**Project kick-off: milling and drilling robot**

Builders of closed machining cells ask us for a robot that trims and drills carbon- and glass-fibre panels. We want a six-axis jointed-arm robot on its own pedestal, delivered with its spindle. We plan 60 a year. Their fitters have a crane and hand tools, and must be able to change a worn wrist on site without opening the arm.

**Work**
- Payload 210 kg, with the spindle and everything else beyond the tool flange counted in.
- Reach 2.7 m, level, from the first axis to the wrist centre.
- Fixtures stand all round the robot, so no sector may be dead.
- Rapid moves at 100°/s or more on every axis.
- Repeatability ±0.1 mm.
- Cutting forces up to 500 N, in any direction, at full reach.
- Spindle of at least 10 kW and 20,000 rpm, for the customers' HSK-A63 holders.

**Fitting in**
- Tool flange to ISO 9409-1-125-6-M10, so that other tools fit.
- The robot's foot at least 600 mm above the floor, level with the fixtures.
- The pedestal's feet must fit a 1,000 mm square concrete pad.
- 400 V three-phase, air at 6 bar and cooling water arrive in a floor duct 250 mm wide. The controller stands outside the cell.
- Robots are moved between cells in one lift, pedestal included. The crane takes 2,000 kg.

**Surroundings and safety**
- The cabin reaches 40 °C and is full of carbon dust, which conducts. It must not reach gears, bearings or electrical terminals.
- ISO 10218-1 applies. The arm must not drop when power fails.

**Cost**
- Aim for €75,000 a robot in parts and assembly, spindle included and controller excluded.

Choice of processes and suppliers is open.

The designer's answer:

**1. What each axis must hold**

I put the payload's centre on the spindle's axis, 336 mm beyond the wrist centre. Own weights are estimates.

| Axis | Holding load | Drive, rated / peak |
|---|---|---|
| A1 | 500 N × 3.06 m = 1.5 kNm | 3.9 / 9.8 kNm |
| A2 | 2,060 N × 2.71 m = 5.6 kNm; about 11.3 with the arm | 4.9 / 12.25 |
| A3 | 2,060 N × 1.56 m = 3.2 kNm; about 4.0 with the forearm | 4.2 / 10.5 |
| A4, A5 | 2,060 N × 0.336 m = 0.69 kNm | 1.3 / 3.25 each |
| A6 | 500 N × 0.361 m = 0.18 kNm | 0.64 / 2.1 |

Each drive figure is the lesser of motor torque × ratio × 0.85 and what the reducer allows. A2 alone falls short.

**2. An oil spring carries the shoulder**

Without help, A2 would need a drive of 11.3 / 4.9 = 2.3 times the rating. Instead, a cylinder pulls the link arm toward the column's tail. Its bore is 50 mm and its rod 28 mm, so 203 bar on 1,348 mm² gives 27.4 kN. With the arm stretched out its lever is 244 mm: 6.7 kNm. That leaves 4.6 kNm for the drive. Leant fully back, the pull changes sides and still lifts the arm. With the forearm and full payload reaching forward from there, it lifts too hard: 23.5 kN × 0.225 m = 5.3 kNm, against perhaps only 0.8 kNm of weight. The drive then holds the other 4.5 kNm, or about 4.85 with the gas at 40 °C.

Two 1 l accumulators should reach about 270 bar in a fast move at 45 °C. They are rated for 330 bar, and a burst disc opens at 315.

**3. One link arm, on one side**

A fork would support the elbow from both sides, but its second cheek would have to clear the A3 motor, across a gap of some 430 mm. I use one cored iron beam and let the reducers' angular-contact bearings carry the tilting load. Its lengths give a reach of 350 + 1,150 cos 5° + √(1,220² + 115²) = 2,721 mm.

The arm housing is aluminium. Its 12 mm skin, some 0.7 m² without the openings, weighs 23 kg; in iron it would weigh 60. The extra 37 kg at the elbow costs A2 0.42 kNm, and it has 0.3 to spare. A steel ring under the 18 M12 screws of the A3 joint keeps the pressure on the aluminium near 95 MPa.

**4. Wrist motors behind the elbow**

The three motors weigh 29 kg. At the wrist they would load A2 with 0.67 kNm; behind the elbow, with 0.25. The difference again exceeds the spare torque.

Three nested shafts run forward, of 46, 31 and 15 mm. A4's turns a hollow reducer at the housing's nose. The other two end in mitre gears, and a pair of 56-tooth wheels carries A6's drive past the tilt axis.

The inner shaft runs at 219 × 81 / 6 = 2,957 rpm. Held only at its ends, 1.25 m apart, it would whirl near 1,200. Two thin bearings steady it inside the A5 tube, which should raise that to about 4,700.

The shafts plug into splines in a closed gear case. With twelve M8 screws out, the wrist draws off forward with its two inner shafts.

**5. More than a full circle at the base**

A fixed stop would leave a dead sector. The column's lug therefore pushes a slider 204 mm along a slot, which allows ±185°. At each end a 30 × 4 mm steel tube between two buffer pads stands the drive's 9.8 kNm / 0.288 m = 34 kN. It folds in a full-speed overrun and is then replaced. Sleeved posts stop A2 and A3.

**6. Accuracy within the price**

At full reach, 0.1 mm is 8 seconds of arc on A1, so every axis has a cycloidal reducer. Each motor carries a resolver. Encoders on the outputs would also see the reducers twist, but six of them work against the cost aim. I leave them out for now; how far the tool then yields under 500 N has to be worked out from the reducers' stiffness before release.

**7. Oil in, dust out**

All gears run in closed oil rooms. At A1 a radial seal holds the oil, and an axial lip outside it meets the dust first. The resolver and brake boards sit in gasketed boxes with cable glands.

The valve box's lid lies on a foam gasket. Two M4 screws would leave most of its rim loose, so ten hold it, at most 138 mm apart. Two 70 × 14 mm slots would let the valves' exhaust air out but dust in, so the air leaves through a sintered bronze filter. Polyurethane sealant closes the gap of up to 0.5 mm between the box's shell and its back, the seats of the units on its sides, and the inlet round the lines. The base's connector panel lies on a bead of the same sealant, inside its screws, so that the metal round them still carries the earth.

**8. Hoses that pay out**

The motor cables run uncut from the base panel through A1's 80 mm guard tube; those for A3 to A6 go on through the hollow link arm. A 76 mm hose feeds a valve box on the link arm. From there two 58 mm hoses carry the spindle's power, water, air and signals. Each hangs in a loop behind the elbow and slides through guides as the joints move.

**9. A hollow pedestal**

Four 298 × 8 mm tubes stand on a 12 mm sole plate over 35 mm foot plates. A2's peak torque and the balancer put 12.25 + 6.7 = 19 kNm into them. On the diagonal that is 37 kN a leg, or 5 MPa, so they are generous for stiffness. Filling them with concrete would add 365 kg and bring the lift to 1,995 kg, with nothing left for slings.

**Making sixty a year**

- **Base, column, link arm, wrist body:** ductile iron, sand-cast round cores. From solid, the link arm would start as a block of about 1,500 × 517 × 151 mm, over 800 kg. Most drawn walls have 2° of draft, and the main fitting faces 4 mm of stock.
- **Arm housing, swing frame:** A356, sand-cast and brought to T6 before milling.
- **Ten spur gears:** 16MnCr5, hobbed, case-hardened, then flank-ground, since A1's pair runs at 16.6 m/s.
- **Drive shafts:** sawn from tube or ground shafting, with milled splines and key seats.
- **Balancer's barrel, eye and head:** turned and milled S355; the bore is honed after welding, which would distort it.
- **Pedestal:** cut S235 plate and tube; the top is faced after welding.
- **Hood, valve box, brackets:** laser-cut and folded, so they need no tools of their own.
- **Junction boxes:** sintered PA12; 120 a year don't repay a mould.
- **Bought:** motors, reducers, mitre gears, bearings, seals, accumulators, hoses, and a 12 kW, 24,000 rpm spindle.

**Assembly**

1. Weld and anchor the pedestal.
2. Join the A1 reducer, column and base with their seals and trailing stop. Bolt them down and add the motor.
3. Bolt the A2 and A3 reducers to the link arm, hang it on the column and add the A2 motor.
4. Fit the arm housing and the A3 motor.
5. Fit the A4 reducer, then the wrist body with its shafts. Lift the swing frame 3 mm over the wrist's dowels and lower it. Add the A5 reducer, sleeves, A6 reducer and flange.
6. Plug the gear case on from behind and add the wrist motors.
7. Add the spindle, boxes and hood. Pin the balancer, fit the hoses, then seal the valve box's inlet.
8. Fill the gears, charge the balancer and master the axes with gauge cartridges and pins.

For service, each oil room has at least one plug and the balancer's bearings have grease nipples. Before drawing the balancer's pins, hang the link arm from the crane and release the pressure; A2's brake alone would face up to 11.3 kNm.

**Check against the brief**

- **Payload 210 kg:** to be tested. On estimated weights every axis holds it, but A3 has only 5% in hand, so the spindle must count toward the payload. A2 has 6% at full reach, and perhaps only 1% leant back in a hot cabin. Before release these sums must be repeated with weighed parts. On A6 the load's centre may lie at most 310 mm off the axis.
- **Reach:** met, 2,721 mm.
- **No dead sector:** met in range, 370°. How long the cables bear that twist is to be tested.
- **Rapid moves:** met. A3 is slowest at 112°/s, with its motor at 4,704 of 5,500 rpm. All six motors exceed their rated speed, so this holds only for short moves.
- **Repeatability:** to be tested.
- **500 N:** met in torque with the supplied spindle, of about 50 kg. With the full 210 kg on it is missed: A2 would carry about 6.0 kNm and A3 4.8, above their ratings. By estimate both just stay within them up to about 170 kg at full reach; leant back in a hot cabin, A2 may bear less. That limit must be checked once the arm has been weighed. Does the buyer need more while cutting? If so, both need larger drives. Deflection to be tested.
- **Spindle:** met, 12 kW, 24,000 rpm, HSK-A63.
- **Tool flange:** met, with six M10 on a 125 mm circle, an 80 mm pilot and a 10 mm dowel.
- **Foot height:** met, 690 mm.
- **Pad:** met, 880 mm square.
- **Supplies and duct:** met; side by side, the eight lines take 24 + 26 + 12 + 3 × 10 + 2 × 6 = 104 mm of the duct's 250. The lines rise under the hood to the base panel.
- **One lift:** met in mass, about 1,630 kg by estimate, but missed in slinging: the model has no lifting eyes. Before release, the column needs bosses for lifting eyes above the whole robot's centre of gravity, which has to be worked out for a fixed transport pose.
- **Dust:** missed at the back of the base's connector panel, which dust can reach through the open guard tube. Before release the tube needs a seal, which the model doesn't have. The lines must be able to slide in it as they twist with A1, so its form and their free length have to be worked out. The other seals are to be tested.
- **40 °C:** to be tested.
- **ISO 10218-1, power failure:** to be tested. Every motor has a holding brake, but the brakes' torques aren't fixed yet. They have to be worked out from each axis's load, on A2 also for a balancer that has lost its pressure.
- **Wrist change:** to be tested on site.
- **Cost:** not costed. Castings, folded sheet, bought drives and the missing output encoders serve it.

Two limits of the wrist stay open. With the spindle's hoses on, A4 and A6 are kept within half a turn each way, and poses that would overstretch the hoses are barred. Whether the customers' panels can be worked without those poses has to be settled with the buyer. A safe end to A5's range is missed: it has no buffer, and its castings meet about 1° past the limit. An overrun could crack the one that carries the tool: before release it needs buffers, whose thickness and cost in range have to be worked out.

design.py (build123d, millimetres) builds the pieces and their assembly, and ends with product, the parts list, where each made piece names the folder of its shop programs. Part 1 of 6:

FILE: design.py
"""Six-axis milling and drilling robot, 210 kg payload and 2.7 m reach, on its pedestal.

The column, link arm and arm housing are drawn from the side: x along the link, y across it, z along the joint axes, toward the link arm's side.
An outline is a ring of circles (u, v, radius) with a belt drawn round them; a negative radius is a hollow bend.
"""
import functools
import math
from bisect import bisect
from collections import defaultdict
from contextlib import contextmanager
from itertools import accumulate
from types import SimpleNamespace as Sizes

from build123d import *


def polar(radius, angle, about=(0, 0)):
    return about[0] + radius * math.cos(math.radians(angle)), about[1] + radius * math.sin(math.radians(angle))


def bolt_circle(pcd, count, about=(0, 0), start=None):
    return [polar(pcd / 2, (180 / count if start is None else start) + 360 * k / count, about) for k in range(count)]


def corners(u, v, about=(0, 0)):
    return [(about[0] + a * u / 2, about[1] + b * v / 2) for a, b in ((1, 1), (-1, 1), (-1, -1), (1, -1))]


def disc(d, about=(0, 0)):
    return [(*about, d / 2)]


def oblong(u, v, radius, about=(0, 0)):
    return [(*p, radius) for p in corners(u - 2 * radius, v - 2 * radius, about)]


# ---- Axes
FOOT_HEIGHT = 690
A2_AT = (350, 675)
ARM_LENGTH = 1150
A3_AT = (ARM_LENGTH, 0)
FOREARM_LENGTH, FOREARM_OFFSET = 1220, 115
A4_AT = (FOREARM_OFFSET, 0)
FLANGE_DISTANCE = 215
POSE = dict(A1=45, A2=-138, A3=153, A4=-110, A5=-83, A6=19)
RANGE = dict(A1=(-185, 185), A2=(-140, -5), A3=(-120, 155), A4=(-350, 350), A5=(-125, 125), A6=(-350, 350))
SPEED = dict(A1=123, A2=115, A3=112, A4=179, A5=172, A6=219)

# ---- Shop standards
PITCH = {3: 0.5, 4: 0.7, 5: 0.8, 6: 1, 8: 1.25, 10: 1.5, 12: 1.75, 16: 2, 18: 2.5, 20: 2.5, 24: 3}
CLEARANCE = {3: 3.4, 4: 4.5, 5: 5.5, 6: 6.6, 8: 9, 10: 11, 12: 13.5, 16: 17.5, 20: 22, 24: 25}
HEAD = {3: 5.5, 4: 7, 5: 8.5, 6: 10, 8: 13, 10: 16, 12: 18, 16: 24}
DRAFT, STOCK, LEAD_IN, BACKLASH = 2, 4, 0.5, 0.15
PLAY, PILOT_PLAY = 0.04, 0.16  # pins and spigots; the reducers' large pilots
A3_PILOT_PLAY = 0.4  # it only leads the arm housing onto its two pins
SNUG, PRESS, HEAVY_PRESS = 0.01, 0.05, 0.09  # bearing seats, k5 and N6; plain bushes; tubes and sleeves shrunk into castings
FOLD_PLAY = 0.3  # a side, where one folded piece goes over another
KEY = Sizes(w=5, length=12, depth=3, above=2.3, chamfer=0.3)  # DIN 6885 A 5 x 5 x 12
PORT = Sizes(d=12, pitch=1, length=8)  # M12 x 1 ports of fittings, gauges and oil plugs
SOCKET = Sizes(d=23, pitch=1, length=10)  # M23 keyed connectors
OIL_PORT = Sizes(d=10, pitch=1, length=8)  # M10 x 1, for DIN 906 taper plugs that end flush
LONG_PLUG = Sizes(d=14, shank=32, thread=5, hole=16, depth=dict(A2=45, A3=26))  # reaches a reducer's case through the link arm
NIPPLE = Sizes(d=6, pitch=1, length=5)  # DIN 3405 A M6
DOWEL, CARRIER_DOWEL = Sizes(d=8, length=16, deep=9, head=7.95), Sizes(d=10, length=24, deep=13, head=9.9)  # ISO 2338, m6 in H7; head: over the lands of the diamond pin beside it
A5_DOWEL, SWING_LIFT = Sizes(**{**vars(CARRIER_DOWEL), "deep": 19}), 3  # they stand low, so that the swing frame, lifted, slides on over them
DOWEL_ROOM, DIAMOND_LAND = 1, 0.18  # under a pressed pin; the width of a diamond pin's two lands, in diameters
MASTERING = Sizes(reach=39, probe=4, notch=6, pin=6, deep=7)  # gauge cartridges with their notches, and holes for a gauge pin
STOP = Sizes(d=40, seat=45, sleeve=(56, 45), head=(46, 3))  # the posts of the A2 and A3 end stops

# ---- Bought drive units: catalogue sizes
MOTORS = {  # Nm without a break at standstill and at rpm, Nm at peak; top is the highest rpm, for the seconds that a move lasts
    "A2 motor": Sizes(side=192, corner=22, axial=False, length=300, pilot=180, pcd=215, bolt=12, flange=15, shaft=38, reach=80, key=10, kg=39, stall=37, rated=22, rpm=3000, peak=110, top=5500, plug=40),
    "Main motor": Sizes(side=155, corner=22, axial=False, length=320, pilot=130, pcd=165, bolt=10, flange=14, shaft=32, reach=58, key=10, kg=28, stall=26, rated=20, rpm=3000, peak=75, top=5500, plug=40),
    "Wrist motor": Sizes(side=126, corner=5, axial=True, length=196, pilot=110, pcd=130, bolt=8, flange=12, shaft=24, reach=58, key=8, kg=11, stall=9, rated=7, rpm=4500, peak=26, top=7500, plug=23),
    "A6 motor": Sizes(side=100, corner=5, axial=True, length=175, pilot=95, pcd=115, bolt=6, flange=10, shaft=19, reach=40, key=6, kg=7, stall=7.2, rated=6.3, rpm=3000, peak=21, top=5000, plug=23),
}
MOTOR = Sizes(spigot=3.5, cap=28)
PLUGS = {23: Sizes(d=27, length=62, pitch=1, amps=30, block=(40, 57, 52), sockets=(15, 43)),  # by thread; the motor's block carries the power and resolver sockets
         40: Sizes(d=46, length=84, pitch=1.5, amps=70, block=(48, 82, 56), sockets=(26, 66))}
REDUCERS = {  # z = 0 is the case's mounting face, the carrier's face is at z = front; torque: Nm rated, and allowed in starting and stopping
    "A1": Sizes(flange=450, rim=30, body=385, carrier=340, back=70, front=75, bolts=(12, 420, 16), tapped=True, posts=(16, 290, 4, 22), through=True, shaft=110, cranks=104, kg=100, torque=(3900, 9800)),
    "A2": Sizes(flange=325, rim=30, body=276, carrier=246, back=60, front=100, bolts=(12, 301, 24), tapped=False, posts=(16, 190, 4, 24), through=False, shaft=52, cranks=78, kg=68, torque=(4900, 12250)),
    "A3": Sizes(flange=310, rim=25, body=262, carrier=236, back=42, front=78, bolts=(12, 286, 16), tapped=False, posts=(12, 216, 6, 20), through=False, shaft=46, cranks=68, kg=44, torque=(4200, 10500)),
    "A4": Sizes(flange=226, rim=20, body=186, carrier=145, back=26, front=42, bolts=(8, 206, 12), tapped=True, posts=(12, 120, 3, 30), through=True, shaft=56, cranks=48, kg=11, torque=(1300, 3250)),
    "A6": Sizes(flange=210, rim=25, body=170, carrier=140, back=18, front=39, bolts=(8, 190, 12), tapped=False, posts=(8, 106, 4, 30), through=False, shaft=30, cranks=42, kg=8, torque=(850, 2100)),
}
REDUCERS["A5"] = Sizes(**{**vars(REDUCERS["A4"]), "bolts": (8, 206, 16), "tapped": False})
R1, R2, R3, R4, R5, R6 = (REDUCERS[axis] for axis in POSE)
RATIO = dict(A1=64.25, A2=267, A3=252, A4=92, A5=100, A6=81)
RING_PINS, END_PLATE, EFFICIENCY = 40, 1.2, 0.85
O_RINGS = Sizes(cord=2.5, groove=(2, 3.2), at=dict(A1=[-6], A4=[-6], A5=[-6, R5.rim + 6], A6=[-6]))  # on the pilots of the reducers that stand in a casting's oil
A1_FLOOR = Sizes(thick=8, seal=110, drain=(0, 165))  # the upright reducer's end plate
A5_CARRIER_TURN = 180  # brings a gap between its bolts over the wrist's neck
BEARINGS = {"6202": (15, 35, 11), "6006": (30, 55, 13), "61911": (55, 80, 13), "61908": (40, 62, 12), "61905": (25, 42, 9), "61804": (20, 32, 7), "6702": (15, 21, 4),
            "SL045010": (50, 80, 40), "BS2207": (35, 72, 28)}
GREASED = {"61911": "deep groove ball bearing 61911-2RS", "6702": "thin-section ball bearing 6702-2RS",  # the others are open and run in oil
           "SL045010": "sealed double-row cylindrical roller bearing SL04 5010-PP", "BS2207": "sealed spherical roller bearing BS2-2207-2RS"}
NEEDLE = Sizes(bore=15, d=22, wide=12, needle=2.5, count=16, wall=1, apart=45, seat=61)  # two HMK1512; their seat is ground to 22, and the mitre gear's grip closes it by 0.02, to N6
THRUST = Sizes(d=28, washer=2.75, cage=2)  # AXK1528 between two LS1528, behind the A6 shaft's mitre gear
SEALS = {"A4 hub": (55, 72, 8), "A5 hub": (40, 47, 4), "A6 hub": (20, 32, 7), "A5 shaft": (40, 52, 7), "A6 shaft": (15, 22, 3), "sleeve": (55, 72, 8), "A1 case": (R1.body, 425, 18)}  # radial lip seals
MITRES = {"large": Sizes(module=2.5, teeth=30, face=12, bore=30, hub=40, front=34, back=58),
          "small": Sizes(module=2.5, teeth=20, face=9, bore=15, hub=22, front=18, back=33)}

# ---- Spur gears: teeth from z = 0 to face, a hub on to length
# At the axes' top speeds they run at 15 to 17 m/s, so their flanks are ground after hardening, to ISO 1328 grade 5
GEARS = {
    "A1 wheel": Sizes(module=2.5, teeth=96, face=25, length=25, hub=0, bore=110, key=16),
    "A1 pinion": Sizes(module=2.5, teeth=24, face=28, length=28, hub=0, bore=32, key=10),
    # The wrist's three wheels run in bearings of their own, and their shafts plug in: steps of (diameter, from z, to z), the last one inside being the spline's
    "A4 wheel": Sizes(module=2, teeth=53, face=14, bore=45, key=0, outside=[(72, 14, 17), (62, 17, 18), (55 + SNUG, 18, 63)],
                      inside=[(62 - SNUG, 0, 12), (54, 12, 13), (47, 13, 41), (42, 41, 63)], ground=(55, 62, 47)),
    "A5 wheel": Sizes(module=2, teeth=53, face=14, bore=30, key=0, outside=[(46, 14, 30), (40 + SNUG, 30, 69)],
                      inside=[(42 - SNUG, 0, 9), (34, 9, 26), (32 - SNUG, 26, 47), (27, 47, 69)], ground=(40, 42, 32)),
    "A6 wheel": Sizes(module=2, teeth=53, face=14, bore=15, key=0, outside=[(25 + SNUG, -11, -2), (29, -2, 0), (29, 14, 17), (25 + SNUG, 17, 27), (24, 27, 47), (20 + SNUG, 47, 63)],
                      inside=[(16, -11, 31), (12, 31, 63)], ground=(25, 20)),
    "Transfer wheel": Sizes(module=2, teeth=56, face=14, length=16, hub=23, bore=15, key=5),
    "Wrist pinion": Sizes(module=2, teeth=22, face=16, length=46, hub=38, bore=24, key=8),
    "A6 pinion": Sizes(module=2, teeth=36, face=15, length=15, hub=0, bore=19, key=6),
}


def centres(a, b):
    return GEARS[a].module * (GEARS[a].teeth + GEARS[b].teeth) / 2


def grip(bore):
    """How much a keyed hub's ground bore is under size: it slides on at 150 C, below its temper, with retaining compound."""
    return round(bore / 1500, 2)


def case_bolts(r, about=(0, 0)):
    return bolt_circle(r.bolts[1], r.bolts[2], about)


def carrier_bolts(r, about=(0, 0), turn=0):
    """Three groups, between the three cranks."""
    _, pcd, count, step = r.posts
    return [polar(pcd / 2, turn + group + (k - (count - 1) / 2) * step, about) for group in (60, 180, 300) for k in range(count)]


def carrier_dowels(r, about=(0, 0), turn=0):
    """Two, over two of the cranks: a round dowel locates the carrier and a diamond pin clocks it; its bolts carry the torque."""
    return [polar(r.posts[1] / 2, turn + crank, about) for crank in (120, 240)]


# ---- Pedestal
FOOT = Sizes(side=340, thick=35, corner=50, centre=270, anchors=[(130, -30), (130, 70), (70, 130), (-30, 130)], jacks=[(70, 30), (30, 70)])
ANCHOR = 80
SOLE = Sizes(side=680, thick=12, radius=160, hole=100)
LEG = Sizes(d=298, wall=8, apart=360)
TOP = Sizes(half=415, blank=35, thick=34, earth=(-385, -150), corner=50, nose=85, hole=100, frame_screws=(-300, -100, 100, 300))
LEG_LENGTH = FOOT_HEIGHT - TOP.thick - SOLE.thick - FOOT.thick
HOOD = Sizes(front=910, width=774, low=430, high=1005, deep=(480, 392), thick=3, grip=(275, 806, 150, 44), screws=[(375, 935), (420, 500)])
HOOD_FRAME = Sizes(low=450, high=960, deep=140, thick=6, window=(340, 200, 835))
DUCT = Sizes(width=250, length=250, thick=3, x=-30, start=-442, notch=(100, 60, -30), screws=(210, 220))

# ---- Base, with x toward the middle of A1's range
BASE = Sizes(across=800, lobe=80, foot=36, low_d=560, top_d=490, height=283, ledge=(185, 215), wall=15, bolt_at=(370, 48),
             box=(328, 300, 218), window=(220, 130, 135), drain=232)
BASE_BOLTS = [polar(side * BASE.bolt_at[1], a + 90, polar(BASE.bolt_at[0], a)) for a in (0, 90, 180, 270) for side in (-1, 1)]
BASE_LOBES = [(*polar(side * (BASE.lobe - 15), a + 90, polar(BASE.across / 2 - 30, a)), 30) for a in (0, 90, 180, 270) for side in (-1, 1)]
BASE_LOBES[4:6] = [(16 - BASE.box[0], BASE.box[1] / 2 - 20, 42), *BASE_LOBES[4:6], (16 - BASE.box[0], 20 - BASE.box[1] / 2, 42)]  # round the connector box
BASE_DOWELS = [(0, side * 370) for side in (-1, 1)]
PANEL = Sizes(width=290, height=206, middle=153, thick=6, screws=(256, 176), power=[(-36, 17), (-36, -53)], data=(80, 18), media=[(62, -30), (94, -30), (78, -60)], earth=(53, 39))
A1_FACE = BASE.ledge[1] + R1.front
A1_SEAL = Sizes(bore=456, d=474, deep=9, lip=1.2)  # the lip's preload covers a stack of 0.7 each way
SKIRT = Sizes(d=446, low=262)  # under the column; it carries the radial seal that runs on the A1 reducer's case
A1_ZERO, A1_RIB = (268, 0), 20  # the mastering hole, and the radius of its rib at the foot
# A1 turns more than a full circle, so the column's lug pushes the stop along a slot, until it meets a buffer 2 degrees past either limit
# Behind each buffer a steel tube stands the drive's full 34 kN. It folds at 100 kN over 55 mm, which with the slider's friction takes the 6.4 kJ of an overrun at full speed, reach and load
TRAIL = Sizes(x=-288, slot=(40, 528, 54), corner=6.5, seat=266, slider=120, dog=(24, 50, 46), cover=12, cover_length=340, play=0.2, lug=(322, 80, 290, 318),
              rail=(92, 596, 182), screw_rows=29, screws=[side * y for side in (-1, 1) for y in (25, 65, 105, 150)])  # the rail's ends lie low, behind the hood
CRUSH = Sizes(d=30, wall=4, length=90, pad=16, high=36, socket=10, keeper=(76, 44, 3), keeper_at=252)
RAIL_END_TOP = TRAIL.seat - TRAIL.slot[2] + CRUSH.high
TRAIL_TRAVEL = TRAIL.slot[1] - 2 * (CRUSH.length + 2 * (CRUSH.pad - CRUSH.socket)) - TRAIL.slider

# ---- Rotating column
PIVOT = (-478, 544)
COLUMN = Sizes(
    bottom=286, table=[(240, 320), (200, 342)], relief=(176, 208, 302), wall=14, near=142, far=-110, tail_z=(-32, 138), web=25, opening=220, shroud=336,
    tower=[(*A2_AT, 196), (130, 345, 40), (170, 345, 40)],
    tail=[(*PIVOT, 66), (-350, 350, -70), (-160, 350, 40), (150, 360, 40), (165, 672, 90), (-75, 716, -100)],
    boss=(148, -48, 188), pad=(310, 60, (-352, 596)), pad_top=622, well=(116, 350), gear_room=(254, 326), motor_pad=352,
    bracket_screws=[(-385, 600), (-345, 600)], stop=polar(220, 289, A2_AT), stud=(45, 639), stud_top=150, filler=337,
    earth=(-140, 500), earth_seat=-30, spare_boss=(-253, 531), spare_hole=(-352, 470), under_tail=(76, 70, (-352, 425)), under_tail_z=(-10, 84))
A1_MOTOR_AT = (0, -centres("A1 wheel", "A1 pinion"))
BASE_DRAIN, A1_FILLER = BASE.top_d / 2 + 2, A1_MOTOR_AT[1] - MOTORS["Main motor"].side / 2 - 8  # the faces that A1's oil plugs sit in
GUARD = Sizes(d=88, bore=80, low=132, high=350)
MOTOR_PLATE = Sizes(d=270, thick=20, spigot=5, pcd=246, bore=70)
BOX = Sizes(size=(148, 140, 74), lid=13, wall=2.5, corner=15, gasket=(1.5, 1), collar=8, gland=32, at=[(-429, 62), (-277, 62)], feet=(70, 50), lid_screws=(132, 124), posts=(100, 84), post=16, glands=(-39, 0, 39), gland_z=45)
BOARD = Sizes(size=(114, 94, 1.6), hole=3.2, headers=(7, 11), link=(32, 38), resolvers=[(-49, 3), (-49, -19), (-40, -41), (-10, -41), (20, -41), (28, -14)],  # each header's first pin
              outputs=[(15 * k - 40, 24) for k in range(6)], brakes=[(15 * k - 40, -24) for k in range(6)])

# ---- Link arm
PIN_AT = (-30, 250)
ARM = Sizes(
    inner=150, parting=206, face=270, hub_seat=145, head_seat=200, wall=16, recess=(244, 7), drum=406,
    outline=[(0, 0, 176), (640, -1630, -1500), (930, -430, -300), (*A3_AT, 173), (925, 440, -300), (680, 1640, -1500)],
    crown=[(6, 0, 140), (640, -1608, -1500), (930, -430, -318), (*A3_AT, 158), (925, 440, -325), (680, 1606, -1500)],
    lug=[(*PIN_AT, 50), (-10, 110, 95), (60, 110, 80)], lug_z=(156, 280), slot=(44, 196), ear=(1250, -148, 37), ear_top=238,
    windows=[(360, 0), (610, 0)], window=96, bosses=296, pads=276, ribs=[(1066, 114), (1038, 88)], rib=(34, 6, -48), stop_ears=(131, 302), stop_ear=(220, 30), gauge=200)
BALANCER_Z = 225

# ---- Counterbalance: x from the tail pivot toward the pin on the link arm
EYE = Sizes(d=122, width=56, bearing="SL045010", neck=(72, 76), vent=(5, 56))
BARREL = Sizes(d=70, bore=50, start=72, end=405, relief=(51, 10), mouth=(52, 3))
RATING_PLATE = Sizes(start=112, length=68, wrap=54, thick=0.5, turn=98)
BLOCK = Sizes(start=380, end=445, hub=104, arm=46, ports=112, gallery=414, pcd=76, room=56)
GLAND = Sizes(d=100, flange=25, spigot=20, nose=(54, 10), o_ring=(55, 3), recess=(61, 4), bush=(32, 25))
ROD = Sizes(d=28, length=376, stud=(20, 26))
ROD_SEAL = Sizes(d=36, wide=6, groove=(-16, -9.5))  # a U-cup, which is folded to go into the gland's closed groove
PISTON = Sizes(d=49.5, length=38)
PISTON_GROOVES = [(47, 4, 10.3), (44, 16.75, 21.25), (47, 27.7, 34)]  # guide ring, seal, guide ring
ROD_EYE = Sizes(d=92, width=40, bearing="BS2207", shank=90, neck=40)
ACCUMULATOR = Sizes(d=138, centre=75, stud=(18, 14))
TAIL_PIN = Sizes(d=50, head=(88, 14), shoulder=(60, 9), seat=40)
ARM_PIN = Sizes(d=35, head=(76, 8), length=104, screws=54)
SPACERS = {"Tail": (TAIL_PIN.d, TAIL_PIN.shoulder[0], BALANCER_Z - BEARINGS[EYE.bearing][2] / 2 - COLUMN.boss[2]),
           "Rod": (ARM_PIN.d, 44, (ARM.slot[0] - BEARINGS[ROD_EYE.bearing][2]) / 2 - 0.1)}
BELLOWS = Sizes(d=(98, 62), cuff=52.5, length=134, folds=12, depth=14, wall=1.8)

# ---- Arm housing: rows of x, y0, y1, z0, z1, fullness
HOUSING = Sizes(
    rows=[(-176, -42, 206, -136, 136, 7), (-90, -100, 204, -135, 135, 4.5), (0, -125, 202, -132, 132, 3.8), (120, -105, 200, -126, 126, 3.4), (320, -22, 200, -108, 108, 2.8),
          (540, 10, 207, -100, 100, 2.3), (700, 4, 224, -110, 110, 2.1), (881, 0, 230, -115, 115, 2)],
    rear=-168, nose=875, wall=12, rear_wall=14, nose_wall=27, drum=(356, 78, 197), shroud=320, web=20, motor_hole=192, boss=(280, -136), opening=244, cover_pcd=262,
    bosses=[(190, 70), (190, 150), (560, 115), (760, 115)], boss_z=-204, pads=[(470, 0), (640, 0)], pad_y=230,
    stop=polar(252, 16), stop_top=140, stop_flare=70, mastered_at=110)
PRESSURE_RING = Sizes(d=240, thick=14, seat=241, pad=250)  # under the heads of the A3 carrier's screws
WRIST_MOTORS_AT = [polar(centres("A4 wheel", "Wrist pinion"), side * 70, A4_AT) for side in (1, -1)]
A6_MOTOR_AT = (FOREARM_OFFSET - centres("A6 wheel", "A6 pinion"), 0)
GEAR_PLATE = Sizes(thick=16, outline=[(196, 126, 10), (86, 126, 10), (-24, 50, 10), (-24, -50, 10), (86, -126, 10), (196, -126, 10)],
                   screws=[(189, 0), (60, 101), (60, -101), (0, 67), (0, -67)], dowels=[(194, 48), (194, -48)])
MOTOR_SEAL = Sizes(bore={"Wrist motor": 95, "A6 motor": 85}, cord=3, groove=(4, 1.8))  # O-rings under the motors' spigots, squeezed by 23 %
GASKET = 0.5
WHEEL_CASE = Sizes(outline=[(148, 74, 30), (104, 93, 11), (-16, 35, 11), (-16, -35, 11), (104, -93, 11), (148, -74, 30)], front=-65, floor=-101, wall=6, boss=90,
                   rooms=(116, 54, 80), screws=[(y, side * z) for side in (-1, 1) for y, z in ((-20, 30), (40, 58), (106, 82), (168, 41))], dowels=[(84, 76), (84, -76)],
                   ports=[(64, 63), (64, -63)], screw_seat=6.5, notch=(46, (58, -82)), cast_gap=3)
A4_SEAT = HOUSING.nose + 3 + R4.rim
WHEELS_X = dict(A6=-166, A5=-149, A4=-119)
SHAFTS = {  # nested drive shafts, x along the forearm: a spline behind, a key in front
    "A4": Sizes(d=46, bore=35, seat=45, tight=0.04, start=-77, end=880, seats=(28, 24), key=12),
    "A5": Sizes(d=31, bore=21.2, seat=30, tight=SNUG, start=-101, end=FOREARM_LENGTH - MITRES["small"].back - 2 * THRUST.washer - THRUST.cage, seats=(28, 275), key=9),
    "A6": Sizes(d=15, bore=0, seat=15, tight=0, start=-125, end=FOREARM_LENGTH - MITRES["small"].front, seats=(28, 32), key=7.5),
}
SHAFT_LEAD = (0.4, 1.5)  # a taper at each end of each shaft, since they are plugged in unseen
SEAL_SLEEVE = Sizes(length=20, nose=(37.5, 4), room=(42, 13))  # the track of the seal round the A5 tube: the tube itself passes 4 clear of the lip
SPLINE = Sizes(w=4, depth=2, length=24, flank_play=0.06, tip_play=0.3)  # four straight-sided grooves, centred on their flanks
# Two ball bearings steady the A6 shaft in the A5 tube. The two bend as one and would whirl at 4700 rpm; they run to 2960 and 2870.
# The steadies carry only the shaft's weight. They are set in retaining compound, on ground lands and through a hole over each, with the mitre gear home on its thrust bearing.
STEADY = Sizes(at=(320, 745), land=6, hole=2)

# ---- Wrist: origin at the wrist centre, z along A5
WRIST = Sizes(
    bell=[(114, 0), (113, 37), (95, 43), (90, 52), (70, 70), (40, 74)], bolt_seat=34,
    neck=[(-285, -66, 66, -66, 66, 2.2), (-220, -62, 56, -58, 58, 2.6), (-150, -58, 54, -53, 53, 3), (-20, -57, 53, -53, 53, 3.4)],
    hub=146, top=58, bottom=-61, room=84, floor=-43)
CARTRIDGE = Sizes(d=80, nose=(68, 95), bore=50, seat=(92, 16), play=0.06, flange=(124, 6), screws=(108, 8))
SWING = Sizes(ring=(248, 62, 80), throat=76, nose=(212, 160), case=(148, -65, -133), cross=centres("Transfer wheel", "Transfer wheel"), floor=-111, room=122, cover=10)
COVER_SCREWS = [polar(68, a) for a in (90, 150, 210, 270)] + [polar(68, a, (SWING.cross, 0)) for a in (-90, -30, 30, 90)]
COVER_PORTS = [(SWING.cross / 2, side * 52) for side in (-1, 1)]
SLEEVE = Sizes(d=54, neck=(46, 12), land=16, flange=(71, 8), pcd=63, bore=28, length=82, puller=45)
SLEEVE_SEATS = {"wrist": Sizes(at=(0, 0), face=WRIST.bottom, screws=8), "swing": Sizes(at=(SWING.cross, 0), face=SWING.floor + SLEEVE.flange[1], screws=4)}  # where each sleeve's flange is screwed down
A4_ZERO, A5_ZERO = (R4.bolts[1] / 2, 0), (-R5.bolts[1] / 2, 0)
CAP = Sizes(d=244, rim=12, height=33)
FLANGE = Sizes(d=160, thick=16, pcd=125, bolt=10, pilot=(80, 8), dowel=10, spigot=(60, 3))  # ISO 9409-1-125-6-M10

# ---- Spindle: x out of the flange, z up the spindle's axis
ADAPTER = Sizes(across=196, thick=25, screws=(160, 76))
CENTRING = Sizes(seat=5, end_play=0.5)  # the ring is shorter than its room, so that the spindle's foot bears on the adapter
SPINDLE = Sizes(axis=336, body=(152, 180), z=(-108, 238), seams=(140, 196), foot=(20, 190, 160), duct=(24, 146, -80, 70), box=(64, 156, 68, 196),
                collar=(160, 16), nose=(118, -193), piston=(88, 292), shaft=60, sockets=(-42, 36), clamp=(-46, 60), scallops=(-5, 90), button=(44, 16, (116, 98)), nose_screws=-174,
                ports={"water in": (58, -48), "water out": (58, -24), "purge air": (20, 66), "drawbar back": (-10, 66), "drawbar release": (-40, 66)})
HOLDER = Sizes(flange=(63, 26), taper=(48, 32), chuck=(36, 26, 82), cutter=(12, 52), shrink=0.03)  # HSK-A63
COLLAR = Sizes(d=206, thick=14, ear=(130, 128), turn=55, slit=3)

# ---- Valve box and hose package
VALVE_BOX = Sizes(at=(432, 4), size=(424, 324, 172), thick=3, back=6, bosses=(300, 150), screws=(-170, 170), screw_depth=152,
                  fittings=[(-120, 60), (-78, 95), (-62, 45), (-20, 80), (25, 50), (80, 70)], exhaust=(160, 110), inlet=100,
                  earths={"valve box": (-150, 0), "to shell": (-150, 35), "to lid": (-150, -35)}, shell_stud=(-187, -70), lid_stud=(-140, 80), supply=(80, 62), pilot_line=(4, 26),
                  connector=(50, 112), plate=(5, 46), regulator=(165, 48), sensors=[(10, 32), (-115, 32)],
                  lid=2, window=(350, 250), lid_screws=[*corners(384, 276), *corners(128, 276), (192, 0), (-192, 0)])
CLAMPS = {"large": Sizes(hose=76, ring=124, width=52, height=72, screws=140), "small": Sizes(hose=58, ring=88, width=46, height=56, screws=102),
          "harness": Sizes(hose=46, ring=62, width=32, height=38, screws=78)}
CLAMP_FOOT, UNIT_FOOT, LUG, GUIDE_PLAY = 12, 7, (6.4, 14, 2), 4
EARTH_WASHER, EARTH_STUD = (6.4, 14, 1.5), Sizes(flange=(14, 2), length=12)
ELBOW = Sizes(d=16, axis=13, reach=20)
GROMMET = Sizes(bore=46, d=99, flange=(110, 3), length=14)
REGULATOR = Sizes(body=(84, 56, 72), axis=42, outlets=(32, 14))
FLOW_SWITCH = Sizes(body=(112, 40, 52), dials=(36, 32, 28))
CONNECTOR = Sizes(hood=(112, 54, 212), seam=92, spare_entry=55, cut_out=(112, 35))
HARNESS = Sizes(cables=dict(A1=14, A4=11, A2=14, A5=11, A3=14, A6=11), pcd=25.2, at=(-18, -8), brake_lead=4,  # the six motor cables, in their order round the bundle
                turn=[(0, 125), (2, 160), (25, 205), (75, 226)])  # from a window into the link arm
RIB = Sizes(pitch=14, depth=3.5, wall=2)
TIE = Sizes(wide=7.5, thick=1.5, about=[(-242, -150), (-180, -124)], apart=14)  # round both loops
JUNCTION = Sizes(thick=8, outline=[(775, 100, 25), (715, 45, 20), (750, -150, 25), (842, -168, 22), (890, -70, 18), (892, 5, -25), (878, 140, 18)],
                 bosses=[(745, 50), (760, -80), (835, -5)], clamps=[(856, 94), (868, -116)], turn=-26, gauge=(786, -26))
WING = Sizes(outline=[(1042, 70, 10), (968, 22, 10), (985, -85, 10), (1056, -112, 10), (1046, -10, 14)], bosses=[(990, 15), (1002, -72), (1042, 70)])
SHOULDER_CLAMP = Sizes(at=(-5, -28), turn=-25)
COLUMN_CLAMP = Sizes(at=(-428, 750, 268), thick=8)
CARRIER = Sizes(thick=8, top=306, posts=[-85, 300], post=90, tab=70, strut=(110, 46, -418), spare_holes=[(115, -292), (113, -346), (112, -386)], eye=(-135, 78),
                spine=[(-205, 125, 30), (-150, 45, 30), (-90, 65, -20), (100, 65, -20), (190, 70, 24), (850, 50, 30), (850, 290, 25), (800, 290, 25), (720, 235, -60), (-90, 160, 25)],
                clamps=[(112, -366, -2), (118, -214, -2), (-180, 92, 40), (828, 245, 20), (828, 110, 30)])
SADDLE = Sizes(size=(300, 90, 8), x=555, aside=22, clamps=(-78, 78))
CHANNEL = Sizes(width=96, high=26, thick=3, turn=12, root=55, slot=(64, 12), lengths=(358, 300))
ROUTES = {  # the hoses' ways, each in the coordinates of its link
    "shoulder held": [(-445, 728, 372), (-482, 630, 425), (-470, 520, 445), (-405, 432, 455), (-294, 390, 460), (-164, 395, 460), (-72, 409, 457), (-10, 417, 455)],
    "shoulder free": [(125, 436, 450), (-69, 172, 440), (-88, 45, 395)],
    "Rear arch": [(947, 48, 357), (1016, -22, 348), (1048, -141, 320), (1026, -268, 262)],
    "Rear free": [(342, 255, 180), (440, 290, 90)],
    "Front arch": [(963, -149, 383), (1040, -178, 456), (1060, -250, 523), (1018, -338, 546)],
    "Front free": [(441, 281, 440), (599, 301, 241), (641, 293, 87)],
    "over": [(440, 282, -200), (600, 262, -200)],
    "outer in": [(330, 250), (100, 222), (-70, 168)],
    "outer round": [(-256, -30), (-242, -150), (-168, -270), (-35, -350)],
    "outer on": [(265, -338), (380, -238), (490, -125), (650, -5)],
    "inner round": [(480, 185), (250, 140), (60, 85), (-55, 28), (-145, 0), (-188, -80), (-150, -182), (-42, -222)],
    "inner on": [(245, -202), (360, -132), (480, 0), (620, 125), (725, 200)],
    "Front run": [(1010, 315, -318), (1175, 370, -303), (1230, 382, -256), (1285, 344, -24), (1284, 334, 22)],
    "Rear run": [(1070, 243, -378), (1230, 330, -390), (1283, 353, -365), (1407, 356, -213)],
    "A1 slack": [(-35, 432, -50), (-110, 432, -58), (-230, 378, -75), (-290, 358, 30), (-350, 362, 95), (-405, 378, 100), (-425, 400, 45), (-392, 416, -50), (-352, 490, -130), (-330, 625, -140)],
    "well": [(-14, 560, -30), (-10, 680, -34), (10, 770, -62)],
    "from the boxes": [(-195, 695, -125), (-40, 765, -130)],
    "A2 slack": [(110, 850, -135), (265, 925, -180), (385, 975, -115), (370, 965, -20), (290, 940, 40)],
    "to the window": [(315, -51, 50), (348, -14, 76)],
    "A1 motor": [(85, 808, -160), (175, 780, -228), (208, 705, -250), (172, 654, -254)],
    "A2 motor": [(72, 812, -150), (135, 790, -270), (160, 785, -365)],
    "A3 motor": [(228, -208, -190), (190, -162, -182), (160, -118, -171)],
    "A4 motor": [(-180, -96, -50), (-195, -62, 55), (-205, 15, 78)],
    "A5 motor": [(-184, -60, -120), (-205, 15, -82)],
    "A6 motor": [(-165, -76, -100), (-188, -50, -28)],
    "A3 slack": [(605, -15, 70), (560, -85, -20), (440, -150, -70), (335, -182, -102), (295, -268, -150), (380, -305, -170), (520, -225, -170), (700, -110, -170)],
}


# ---- Features. Each shapes the piece that is being built, and is noted for its programs and its list of threads.
WAYS = {"+X": Vector(1, 0, 0), "-X": Vector(-1, 0, 0), "+Y": Vector(0, 1, 0), "-Y": Vector(0, -1, 0), "+Z": Vector(0, 0, 1), "-Z": Vector(0, 0, -1)}
UP = (Align.CENTER, Align.CENTER, Align.MIN)
building = []


def piece(make):
    """Builds a piece once, and keeps its features with it."""
    @functools.cache
    @functools.wraps(make)
    def built(*size):
        building.append([])
        part = make(*size)
        built.features[size] = building.pop()
        return part
    built.features = {}
    return built


def note(kind, **sizes):
    building[-1].append(Sizes(kind=kind, **sizes))


def level(side, at):
    """The plane across an axis; its u and v are the two other axes, in their order."""
    return {"X": Plane.YZ.offset(at), "Y": Plane.XZ.offset(-at), "Z": Plane.XY.offset(at)}[side[-1]]


def seats(side, at, spots=((0, 0),)):
    """A place at each spot of a face, with z pointing out of it."""
    face = level(side, at)
    return [Plane(face.from_local_coords(spot), face.x_dir, WAYS[side]).location for spot in spots]


def outline(circles, inset=0):
    circles = [(Vector(u, v), r - inset) for u, v, r in circles]
    if len(circles) == 1:
        return Face(Wire.make_circle(circles[0][1], Plane(circles[0][0])))
    runs, edges = [], []
    for (a, ra), (b, rb) in zip(circles, circles[1:] + circles[:1]):
        angle = math.atan2((b - a).Y, (b - a).X) - math.acos((ra - rb) / (b - a).length)
        out = Vector(math.cos(angle), math.sin(angle))
        runs.append((a + out * ra, b + out * rb, angle))
    for (centre, r), before, after in zip(circles, runs[-1:] + runs, runs):
        half = before[2] + ((after[2] - before[2]) % math.tau - math.tau * (r < 0)) / 2
        edges += [Edge.make_three_point_arc(before[1], centre + Vector(math.cos(half), math.sin(half)) * r, after[0]), Edge.make_line(*after[:2])]
    return Face(Wire(edges))


def spun(profile, place=Location()):
    """A profile of (radius, z) turned about z."""
    return place * Solid.revolve(Face(Wire.make_polygon([(r, 0, z) for r, z in profile])), 360, Axis.Z)


def ring(bore, d, z0, z1, place=Location()):
    return spun([(bore / 2, z0), (d / 2, z0), (d / 2, z1), (bore / 2, z1)], place)


def boss(side, root, top, d, about=(0, 0), draft=DRAFT):
    """A drafted round boss, d across at its top."""
    high = abs(top - root)
    return spun([(0, -high), (d / 2 + high * math.tan(math.radians(draft)), -high), (d / 2, 0), (0, 0)], seats(side, top, [about])[0])


def prism(side, start, end, circles):
    return Solid.extrude(level(side, start) * outline(circles), WAYS["+" + side[-1]] * (end - start))


def cushion(circles, low, parting, high, radius=0, inset=0):
    """An outline drawn both ways from the parting, with draft and rounded edges."""
    with BuildPart() as block:
        for end in (low, high):
            if end != parting:
                lean = abs(end - parting) * math.tan(math.radians(DRAFT))
                loft([Pos(0, 0, parting) * outline(circles, inset), Pos(0, 0, end) * outline(circles, inset + lean)], ruled=True)
        if radius:
            fillet([e for e in block.edges() if any(abs(e.center().Z - end) < 1e-3 for end in (low, high) if end != parting)], radius)
    return block.part


def roofed(solid, low, high, frame=Location()):
    """Gives the two ends of a solid, at low and high along the frame's z, draft from a parting at y = 0."""
    reach, fall = 400, 400 * math.tan(math.radians(1.1))
    gable = Face(Wire.make_polygon([(-reach, y, z) for y, z in ((0, low), (reach, low + fall), (reach, high - fall), (0, high), (-reach, high - fall), (-reach, low + fall))]))
    return solid & frame * Solid.extrude(gable, (2 * reach, 0, 0))


def turned(outside, inside=(), lead=LEAD_IN):
    """Steps of (diameter, from z, to z) outside and inside, or with a fourth size for the far diameter of a cone; every standing corner gets a lead-in."""
    def chain(steps):
        points = [p for d, z0, z1, *far in steps for p in ((d / 2, z0), ((far or [d])[0] / 2, z1))]
        return [p for p, q in zip(points, [None] + points) if p != q]
    outer = chain(outside)
    inner = chain(inside) or [(0, outer[0][1]), (0, outer[-1][1])]
    sharp, profile = [Vector(*p) for p in outer + inner[::-1]], []
    for a, b, c in zip(sharp[-1:] + sharp, sharp, sharp[1:] + sharp[:1]):
        come, go = (b - a).normalized(), (c - b).normalized()
        standing = b.X > 0 and come.cross(go).Z > 0.99 and min((b - a).length, (c - b).length) > 2 * lead > 0
        profile += [b - come * lead, b + go * lead] if standing else [b]
    with BuildSketch(Plane.XZ) as half:
        Polygon(*profile, align=None)
    revolve(half.sketch, Axis.Z)
    note("turn", profile=[(round(p.X, 4), round(p.Y, 4)) for p in profile])


def milled(name, side, floor, top, circles, cored=0, fit=False, facing=False):
    """A pocket or a face, from top down to floor. A fit has a finish pass and a lead-in; cored is the hole that is there already."""
    add(prism(side, floor, top, circles), mode=Mode.SUBTRACT)
    if fit:
        u, v, r = circles[0]
        add(spun([(0, -LEAD_IN), (r, -LEAD_IN), (r + LEAD_IN, 0), (0, 0)], seats(side, top, [(u, v)])[0]), mode=Mode.SUBTRACT)
    note("face" if facing else "pocket", name=name, side=side, floor=floor, top=top, circles=circles, cored=cored, fit=fit)


def faced(name, side, at, circles, cored=0, stock=STOCK + 1):
    milled(name, side, at, at + stock * (1 if side[0] == "+" else -1), circles, cored, facing=True)


def sink(profile, side, at, spots, turn=0):
    add([spun([(0, 0), *profile], Rot(0, 0, turn) * place) for place in seats(side, at, spots)], mode=Mode.SUBTRACT)


def drill_point(d, depth, angle=140):
    return [(d / 2, -depth), (0, -depth - d / 2 * math.tan(math.radians(90 - angle / 2)))]


def drilled(name, side, at, spots, d, depth, ream=False, turn=0):
    """Turn: about z, for a slanted hole that is reamed in a jig."""
    sink([(d / 2, 0), *([(d / 2, -depth), (d / 2 - 0.15, -depth), *drill_point(d - 0.3, depth + 0.6, 118 if turn else 140)] if ream else drill_point(d, depth))], side, at, spots, turn)
    note("ream" if ream else "drill", name=name, side=side, at=at, spots=spots, d=d, depth=depth, turn=turn)


def counterbored(name, side, at, spots, d, depth):
    sink([(d / 2, 0), (d / 2, -depth), (0, -depth)], side, at, spots)
    note("counterbore", name=name, side=side, at=at, spots=spots, d=d, depth=depth)


def undercut(name, side, at, d, reach, width):
    """A shoulder behind a flange, cut from the flange's side with a disc cutter."""
    add(ring(d, d + 2 * reach, -width, 0, seats(side, at)[0]), mode=Mode.SUBTRACT)
    note("undercut", name=name, side=side, at=at, d=d, reach=reach, depth=width)


def back_faced(name, side, at, hole, d, width):
    """A seat behind a web, cut through its hole with a disc cutter."""
    add(ring(0, d, -width, 0, seats(side, at)[0]), mode=Mode.SUBTRACT)
    note("back face", name=name, side=side, at=at, hole=hole, d=d, depth=width)


def grooved(name, side, at, about, bore, d, depth):
    """A ring-shaped groove in a face."""
    add(ring(bore, d, -depth, 0, seats(side, at, [about])[0]), mode=Mode.SUBTRACT)
    note("groove", name=name, side=side, at=at, about=about, bore=bore, d=d, depth=depth)


def grooved_inside(d, z0, z1):
    """A sharp-edged groove in a turned bore."""
    add(ring(0, d, z0, z1), mode=Mode.SUBTRACT)
    note("inside groove", d=d, z=(z0, z1))


def thread(male, d, pitch, place, length):
    note("thread", entry={"male": male, "d": d, "pitch": pitch, "from": tuple(place.position), "to": tuple((place * Pos(0, 0, -length)).position)})


def tapped(name, side, at, spots, d, depth, pitch=None, through=False):
    pitch = pitch or PITCH[d]
    below = [(0, -depth)] if through else [((d - pitch) / 2, -depth), *drill_point(d - pitch, depth + 2 * pitch)]
    sink([(d / 2, 0), (d / 2, -depth), *below], side, at, spots)
    note("tap", name=name, side=side, at=at, spots=spots, d=d, depth=depth, pitch=pitch, through=through)
    for place in seats(side, at, spots):
        thread(False, d, pitch, place, depth)


def oil_ports(side, at, spots, wall):
    tapped("oil ports", side, at, spots, OIL_PORT.d, wall, OIL_PORT.pitch, through=True)


def dowel_holes(name, side, at, spots, pin=DOWEL):
    drilled(name, side, at, spots, pin.d, pin.deep, ream=True)


def stud(d, length, pitch=None, place=Location(), bore=0):
    """A male thread from z = 0 downward."""
    add(ring(bore, d, -length, 0, place))
    thread(True, d, pitch or PITCH[d], place, length)


def key_height(width):
    return KEY.above if width <= 6 else 3.3


def keyway(bore, width, z0, z1):
    with Locations((0, 0, z0)):
        Box(bore / 2 + key_height(width), width, z1 - z0, align=(Align.MIN, Align.CENTER, Align.MIN), mode=Mode.SUBTRACT)
    note("broach", w=width, to=bore / 2 + key_height(width), z=(z0, z1))


def fitted_key(shaft, width, z0, z1):
    """The key that a bought shaft comes with."""
    with Locations((shaft / 2 - 3, 0, z0)):
        Box(key_height(width) + 2.7, width, z1 - z0, align=(Align.MIN, Align.CENTER, Align.MIN))


def key_seats(shaft, places):
    straight = (KEY.length - KEY.w) / 2
    for z in places:
        milled("key seat", "+X", shaft / 2 - KEY.depth, shaft / 2 + 0.5, [(0, z - straight, KEY.w / 2), (0, z + straight, KEY.w / 2)])


def bend_sizes(thick):
    """Inside radius, neutral layer, bend allowance, and what a square bend takes off each outside size."""
    radius, k = 1.5 * thick, 0.43
    allowance = math.pi / 2 * (radius + k * thick)
    return Sizes(radius=radius, k=k, allowance=allowance, setback=radius + thick - allowance / 2)


def sheet(flat, thick, bends=()):
    """A blank, folded square along each line (from, to): what lies on the line's right goes up."""
    bend, solid = bend_sizes(thick), Solid.extrude(flat.face(), (0, 0, thick))
    for start, end in bends:
        along = Vector(end) - Vector(start)
        line = Plane(Vector(start), along.cross(Vector(0, 0, 1)), (0, 0, 1)).location * Pos(-bend.allowance / 2, 0, 0)
        parts = (line.inverse() * solid).cut(Solid.make_box(bend.allowance, along.length, thick)).solids()
        root = min(parts, key=lambda s: s.distance_to((0, along.length / 2, thick / 2)))
        hinge = Axis((0, 0, thick + bend.radius), (0, -1, 0))
        knee = Solid.revolve(Face(Wire.make_polygon([(0, 0, 0), (0, along.length, 0), (0, along.length, thick), (0, 0, thick)])), 90, hinge)
        solid = line * root.fuse(knee, *[(Pos(-bend.allowance, 0, 0) * s).rotate(hinge, 90) for s in parts if s is not root])
    add(solid)
    note("sheet", flat=flat.face(), thick=thick, bends=bends)


def plate(circles, thick):
    """A milled plate."""
    extrude(outline(circles), thick, dir=(0, 0, 1))
    note("plate", circles=circles, thick=thick)


def section(x, y0, y1, z0, z1, fullness):
    """The outline across X at x; fullness 2 is an ellipse, 6 nearly square. Both halves lean in from z = 0 by the draft."""
    y, half, edges = (y0 + y1) / 2, (y1 - y0) / 2, []
    for high in (z1, z0):
        lean = math.tan(math.radians(DRAFT)) * abs(high)
        turns = [k * math.pi / 400 for k in range(401)]
        rise = [abs(math.sin(t)) ** (2 / fullness) if 0 < k < 400 else 0 for k, t in enumerate(turns)]
        fine = [Vector(x, y + (half - lean * r) * math.copysign(abs(math.cos(t)) ** (2 / fullness), math.cos(t)), high * r) for t, r in zip(turns, rise)]
        run = [0, *accumulate((b - a).length for a, b in zip(fine, fine[1:]))]
        spots = [(bisect(run, s := run[-1] * k / 12) - 1, s) for k in range(1, 12)]
        points = [fine[0], *(fine[i] + (fine[i + 1] - fine[i]) * ((s - run[i]) / (run[i + 1] - run[i])) for i, s in spots), fine[-1]]
        ways = [Vector(0, -lean, way * high).normalized() * (run[-1] / 12) for way in (1, -1)]
        edges.append(Edge.make_spline(points, ways, parameters=list(range(13)), scale=False))
    return Wire(edges)

def body(rows, wall=0, count=14):
    """A smooth solid along X through rows, taken at even steps on curves that never overshoot them; with wall, the room inside."""
    rows = [(x, y0 + wall, y1 - wall, z0 + wall, z1 - wall, n) for x, y0, y1, z0, z1, n in rows]
    rates = [[(v - u) / (b[0] - a[0]) for u, v in zip(a, b)] for a, b in zip(rows, rows[1:])]
    slopes = [rates[0], *([2 * p * q / (p + q) if p * q > 0 else 0 for p, q in zip(a, b)] for a, b in zip(rates, rates[1:])), rates[-1]]
    sections = []
    for i in range(count):
        x = rows[0][0] + (rows[-1][0] - rows[0][0]) * i / (count - 1)
        k = min(bisect([r[0] for r in rows], x), len(rows) - 1) - 1
        h = rows[k + 1][0] - rows[k][0]
        t = (x - rows[k][0]) / h
        sections.append(section(*[(1 + 2 * t) * (1 - t) ** 2 * a + t * (1 - t) ** 2 * h * p + t * t * (3 - 2 * t) * b + t * t * (t - 1) * h * q
                                  for a, b, p, q in zip(rows[k], rows[k + 1], slopes[k], slopes[k + 1])]))
    return Solid.make_loft(sections)


def half_tooth(module, teeth, radius, backlash=BACKLASH):
    """Half the angle of a 20 degree involute tooth at a radius, in degrees."""
    pitch, pressure = module * teeth / 2, math.radians(20)
    roll = math.acos(min(pitch * math.cos(pressure) / radius, 1))
    return math.degrees((math.pi * module / 2 - backlash) / (2 * pitch) + math.tan(pressure) - pressure - math.tan(roll) + roll)


# ---- Castings: each has its outside, as the pattern gives it with stock on the fitting faces, and its core
@functools.cache
def base_outside():
    deep, wide, high = BASE.box
    with BuildPart() as base:
        add(spun([(0, 0), (BASE.low_d / 2, 0), (BASE.top_d / 2 + 3, BASE.ledge[0]), (BASE.top_d / 2, BASE.height + STOCK), (0, BASE.height + STOCK)]))
        add(cushion(oblong(200, wide + 20, 30, (86 - deep, 0)), 0, 0, high))
        add(cushion(BASE_LOBES, -STOCK, -STOCK, BASE.foot, 6))
        fillet([e for e in base.edges() if abs(e.center().Z - BASE.foot) < 1e-3 and e in base.faces().filter_by_position(Axis.Z, BASE.foot - 0.01, BASE.foot + 0.01)[0].inner_wires()[0].edges()], 8)
        add(cushion([(*A1_ZERO, A1_RIB), (BASE.top_d / 2 - 10, 0, A1_RIB)], 0, 0, BASE.height + STOCK))  # rib for the mastering hole
        add(cushion(oblong(*TRAIL.rail[:2], 12, (TRAIL.x + 2, 0)), TRAIL.rail[2], TRAIL.rail[2], RAIL_END_TOP + STOCK))  # the end stop's rail
        add(cushion(oblong(TRAIL.rail[0], TRAIL.cover_length + 8, 12, (TRAIL.x + 2, 0)), TRAIL.rail[2], TRAIL.rail[2], TRAIL.seat + STOCK))
        add(cushion(oblong(80, 240, 12, (10 - BASE.top_d / 2, 0)), TRAIL.rail[2], TRAIL.rail[2], TRAIL.seat + STOCK))  # fills the wedge between rail and rim
        cast_slot = oblong(TRAIL.slot[0] - 2 * STOCK, TRAIL.slot[1] - 2 * STOCK, 8, (TRAIL.x, 0))
        add(cushion(cast_slot, TRAIL.seat - TRAIL.slot[2] + STOCK, TRAIL.seat + STOCK, TRAIL.seat + STOCK, 4), mode=Mode.SUBTRACT)
    return base.part


@functools.cache
def base_core():
    low, neck, top = BASE.low_d / 2 - BASE.wall, R1.body / 2 - STOCK, R1.flange / 2 + 2 - STOCK
    with BuildPart() as core:
        add(spun([(0, -50), (low - 4, -50), (low, -STOCK), (BASE.top_d / 2 - BASE.wall + 3, BASE.ledge[0] - 3), (neck, BASE.ledge[0] - 3), (neck - 1, BASE.ledge[1] + STOCK),
                  (top, BASE.ledge[1] + STOCK), (top - 4, BASE.height + 45), (0, BASE.height + 45)]))
        add(cushion(oblong(196, BASE.box[1] - 56, 20, (116 - BASE.box[0], 0)), BASE.foot + 14, BASE.foot + 14, BASE.ledge[0] - 6, 6))
        add(cushion(oblong(66, BASE.box[1] - 66, 15, (54 - BASE.box[0], 0)), BASE.ledge[0] - 20, BASE.ledge[0] - 20, BASE.ledge[1] - 13, 6))
    return core.part


def beside_slot(ys):
    return [p for y in ys for p in pair(2 * TRAIL.screw_rows, (TRAIL.x, y))]


@piece
def make_base():
    with BuildPart() as base:
        add(base_outside())
        add(base_core(), mode=Mode.SUBTRACT)
        # Reducer seat, foot bolts and cable window
        faced("foot", "-Z", 0, disc(BASE.across + 50), BASE.low_d - 60)
        counterbored("reducer bolt seats", "-Z", BASE.ledge[0] - 5, case_bolts(R1), 22, 5)
        faced("rim", "+Z", BASE.height, disc(BASE.top_d + 20), R1.flange - 30)
        (wide, long, deep), cast_top = TRAIL.slot, TRAIL.seat + STOCK
        milled("stop cover seat", "+Z", TRAIL.seat, cast_top, oblong(92, TRAIL.cover_length + 30, 11, (TRAIL.x - 5, 0)))
        for way in (-1, 1):
            milled("stop cover seat", "+Z", TRAIL.seat, cast_top, oblong(50, 120, 11, (TRAIL.x + 26, way * 125)))
            faced("keeper seat", "+Z", RAIL_END_TOP, oblong(TRAIL.rail[0] + 24, 110, 11, (TRAIL.x + 2, way * (CRUSH.keeper_at + 14))))
        milled("stop slot", "+Z", TRAIL.seat - deep, TRAIL.seat, oblong(wide, long, TRAIL.corner, (TRAIL.x, 0)))
        counterbored("mastering rib", "+Z", BASE.height + STOCK, [A1_ZERO], 44, STOCK)
        drilled("mastering hole", "+Z", BASE.height, [A1_ZERO], MASTERING.pin, MASTERING.deep, ream=True)
        milled("seal seat", "+Z", BASE.height - A1_SEAL.deep, BASE.height, disc(A1_SEAL.d), R1.flange - 14, fit=True)
        oil_ports("+Y", BASE_DRAIN, [(0, BASE.drain)], BASE_DRAIN - R1.flange / 2)
        milled("reducer room", "+Z", BASE.ledge[1], BASE.height, disc(R1.flange + 4), R1.body - 12)
        milled("reducer seat", "+Z", BASE.ledge[0] - 4, BASE.ledge[1], disc(R1.body), R1.body - 12, fit=True)
        drilled("reducer bolts", "+Z", BASE.ledge[1], case_bolts(R1), CLEARANCE[12], 32)
        tapped("stop cover screws", "+Z", TRAIL.seat, beside_slot(TRAIL.screws), 10, 21)
        tapped("keeper screws", "+Z", RAIL_END_TOP, beside_slot((-CRUSH.keeper_at, CRUSH.keeper_at)), 6, 12)
        counterbored("foot bolt seats", "+Z", BASE.foot + 8, BASE_BOLTS, 46, 10)
        drilled("foot bolts", "-Z", 0, BASE_BOLTS, CLEARANCE[24], BASE.foot)
        drilled("locating pins", "-Z", 0, BASE_DOWELS, 20.2, BASE.foot + 1)
        faced("panel face", "-X", -BASE.box[0], oblong(BASE.box[1] + 100, 280, 41, (0, BASE.foot + 152)), stock=14)
        milled("cable window", "-X", 26 - BASE.box[0], -BASE.box[0], oblong(*BASE.window[:2], 20, (0, BASE.window[2])))
        tapped("panel screws", "-X", -BASE.box[0], corners(*PANEL.screws, (0, PANEL.middle)), 8, 12)
    return base.part


A2_FACE = ARM.hub_seat - R2.front
ON_A1, ON_A2 = seats("+Y", 0)[0], Pos(*A2_AT)
A2_GAUGE, A2_NOTCH = polar(ARM.gauge, ARM.stop_ears[0]), polar(ARM.gauge, ARM.stop_ears[0] + 90, A2_AT)  # they meet with the link arm upright


@functools.cache
def column_outside():
    (rim, rim_y), (crown, crown_y) = COLUMN.table
    (d, far, near), (reach, wide, low, high) = COLUMN.boss, TRAIL.lug
    side = MOTORS["Main motor"].side + 16
    with BuildPart() as tail_boss:
        add(cushion(disc(d, PIVOT), far, 0, near + STOCK))
        fillet(tail_boss.edges().sort_by(Axis.Z)[0], 40)
    with BuildPart() as column:
        add(roofed(spun([(0, COLUMN.bottom - 9), (rim, COLUMN.bottom - 9), (rim, rim_y), (crown, crown_y), (0, crown_y + 7)], ON_A1 * Rot(0, 0, 30)), COLUMN.bottom - 5.8, 2 * crown_y, ON_A1))
        add(roofed(ring(0, SKIRT.d + 2 * STOCK, SKIRT.low - 9, COLUMN.bottom, ON_A1 * Rot(0, 0, 30)), SKIRT.low - 5.8, 2 * crown_y, ON_A1))
        add(cushion(COLUMN.tower, COLUMN.far + 4, 0, COLUMN.near - 2, 24))
        add(cushion(COLUMN.tail, COLUMN.tail_z[0], 0, COLUMN.tail_z[1] - 2, 22))
        add(tail_boss.part)
        add(boss("-Z", COLUMN.far + 20, COLUMN.far - STOCK, MOTOR_PLATE.d + 6, A2_AT))
        add(cushion(oblong(*COLUMN.pad[:2], 12, (COLUMN.pad[2][0], COLUMN.pad[2][1] + 5)), -16, 0, COLUMN.near + STOCK))
        add(cushion(oblong(side + 32, 72, 16, (0, COLUMN.motor_pad - 24)), A1_FILLER, 0, 0))
        add(cushion(oblong(reach - SKIRT.d / 2, high - low, 6, ((reach + SKIRT.d / 2) / 2, (low + high) / 2)), -wide / 2, 0, wide / 2))
        add(cushion(disc(2 * STOP.d + 4, COLUMN.stop), -30, 0, COLUMN.near + STOCK))
        add([boss("+Z", COLUMN.tail_z[1] - 10, top + STOCK, 30, at, 8) for at, top in ((A2_NOTCH, COLUMN.near), (COLUMN.stud, COLUMN.stud_top))])
        add(boss("+Z", COLUMN.tail_z[1] - 10, COLUMN.stud_top, 40, COLUMN.spare_boss, 12))
        add(cushion(oblong(*COLUMN.under_tail[:2], 16, COLUMN.under_tail[2]), COLUMN.under_tail_z[0], 0, COLUMN.under_tail_z[1], 8))
    return column.part


@functools.cache
def column_core():
    floor, web = COLUMN.well[1], A2_FACE - COLUMN.web - 3
    wide, high, (x, y) = COLUMN.under_tail
    with BuildPart() as core:
        add(cushion(COLUMN.tower, COLUMN.far + 24, 0, COLUMN.near - COLUMN.wall - 2, 10, COLUMN.wall))
        add(cushion(COLUMN.tail, COLUMN.tail_z[0] + COLUMN.wall, 0, COLUMN.tail_z[1] - COLUMN.wall - 2, 10, COLUMN.wall))
        add(cushion(oblong(wide - 2 * COLUMN.wall, high, 10, (x, y + COLUMN.wall)), 0, 0, COLUMN.under_tail_z[1] - COLUMN.wall, 6))  # the block under the tail is hollow
        add(boss("-Z", COLUMN.near + 10, web, COLUMN.shroud + 2 * COLUMN.wall + 8, A2_AT), mode=Mode.SUBTRACT)
        add(prism("+Z", -150, 150, oblong(900, 200, 10, (0, floor - 96))), mode=Mode.SUBTRACT)
        add(boss("-Z", COLUMN.boss[2], COLUMN.boss[2] - TAIL_PIN.seat - 36, 44, PIVOT), mode=Mode.SUBTRACT)
        add(boss("-Z", COLUMN.near, COLUMN.near - STOP.seat - 10, STOP.d + 28, COLUMN.stop), mode=Mode.SUBTRACT)
        add(prism("+Z", -150, 150, oblong(COLUMN.pad[0] + 20, 80, 20, (COLUMN.pad[2][0], COLUMN.pad_top + 18))), mode=Mode.SUBTRACT)
        add(column_prints())
    return core.part


@functools.cache
def column_prints():
    wide, floor = COLUMN.well
    opening, shroud, room, roof = COLUMN.opening / 2 - STOCK, COLUMN.shroud / 2, COLUMN.gear_room[0] / 2 + 2, COLUMN.gear_room[1] - STOCK
    inner, outer, groove = COLUMN.relief
    return [spun([(0, COLUMN.far - 50), (opening - 3, COLUMN.far - 50), (opening, COLUMN.far + 30), (50, COLUMN.far + 34), (50, A2_FACE + STOCK + 4), (shroud + 2, A2_FACE + STOCK + 4),
                  (shroud - 2, COLUMN.near + 45), (0, COLUMN.near + 45)], ON_A2),
            cushion(oblong(wide, 350, 20, (0, floor + 182)), -62, 0, 56, 10),
            spun([(0, SKIRT.low - 60), (outer, SKIRT.low - 50), (outer, groove), (inner, groove), (inner, A1_FACE - 6), (room, A1_FACE - 6), (room, roof), (GUARD.bore / 2, roof),
                  (GUARD.bore / 2, floor + 30), (0, floor + 30)], ON_A1 * Rot(0, 0, 30)),
            ring(0, 62, COLUMN.bottom - 20, COLUMN.motor_pad - 12, seats("+Y", 0, [A1_MOTOR_AT])[0]),
            boss("+Z", COLUMN.boss[2] - TAIL_PIN.seat + STOCK, COLUMN.boss[2] + 40, TAIL_PIN.d - 14, PIVOT)]
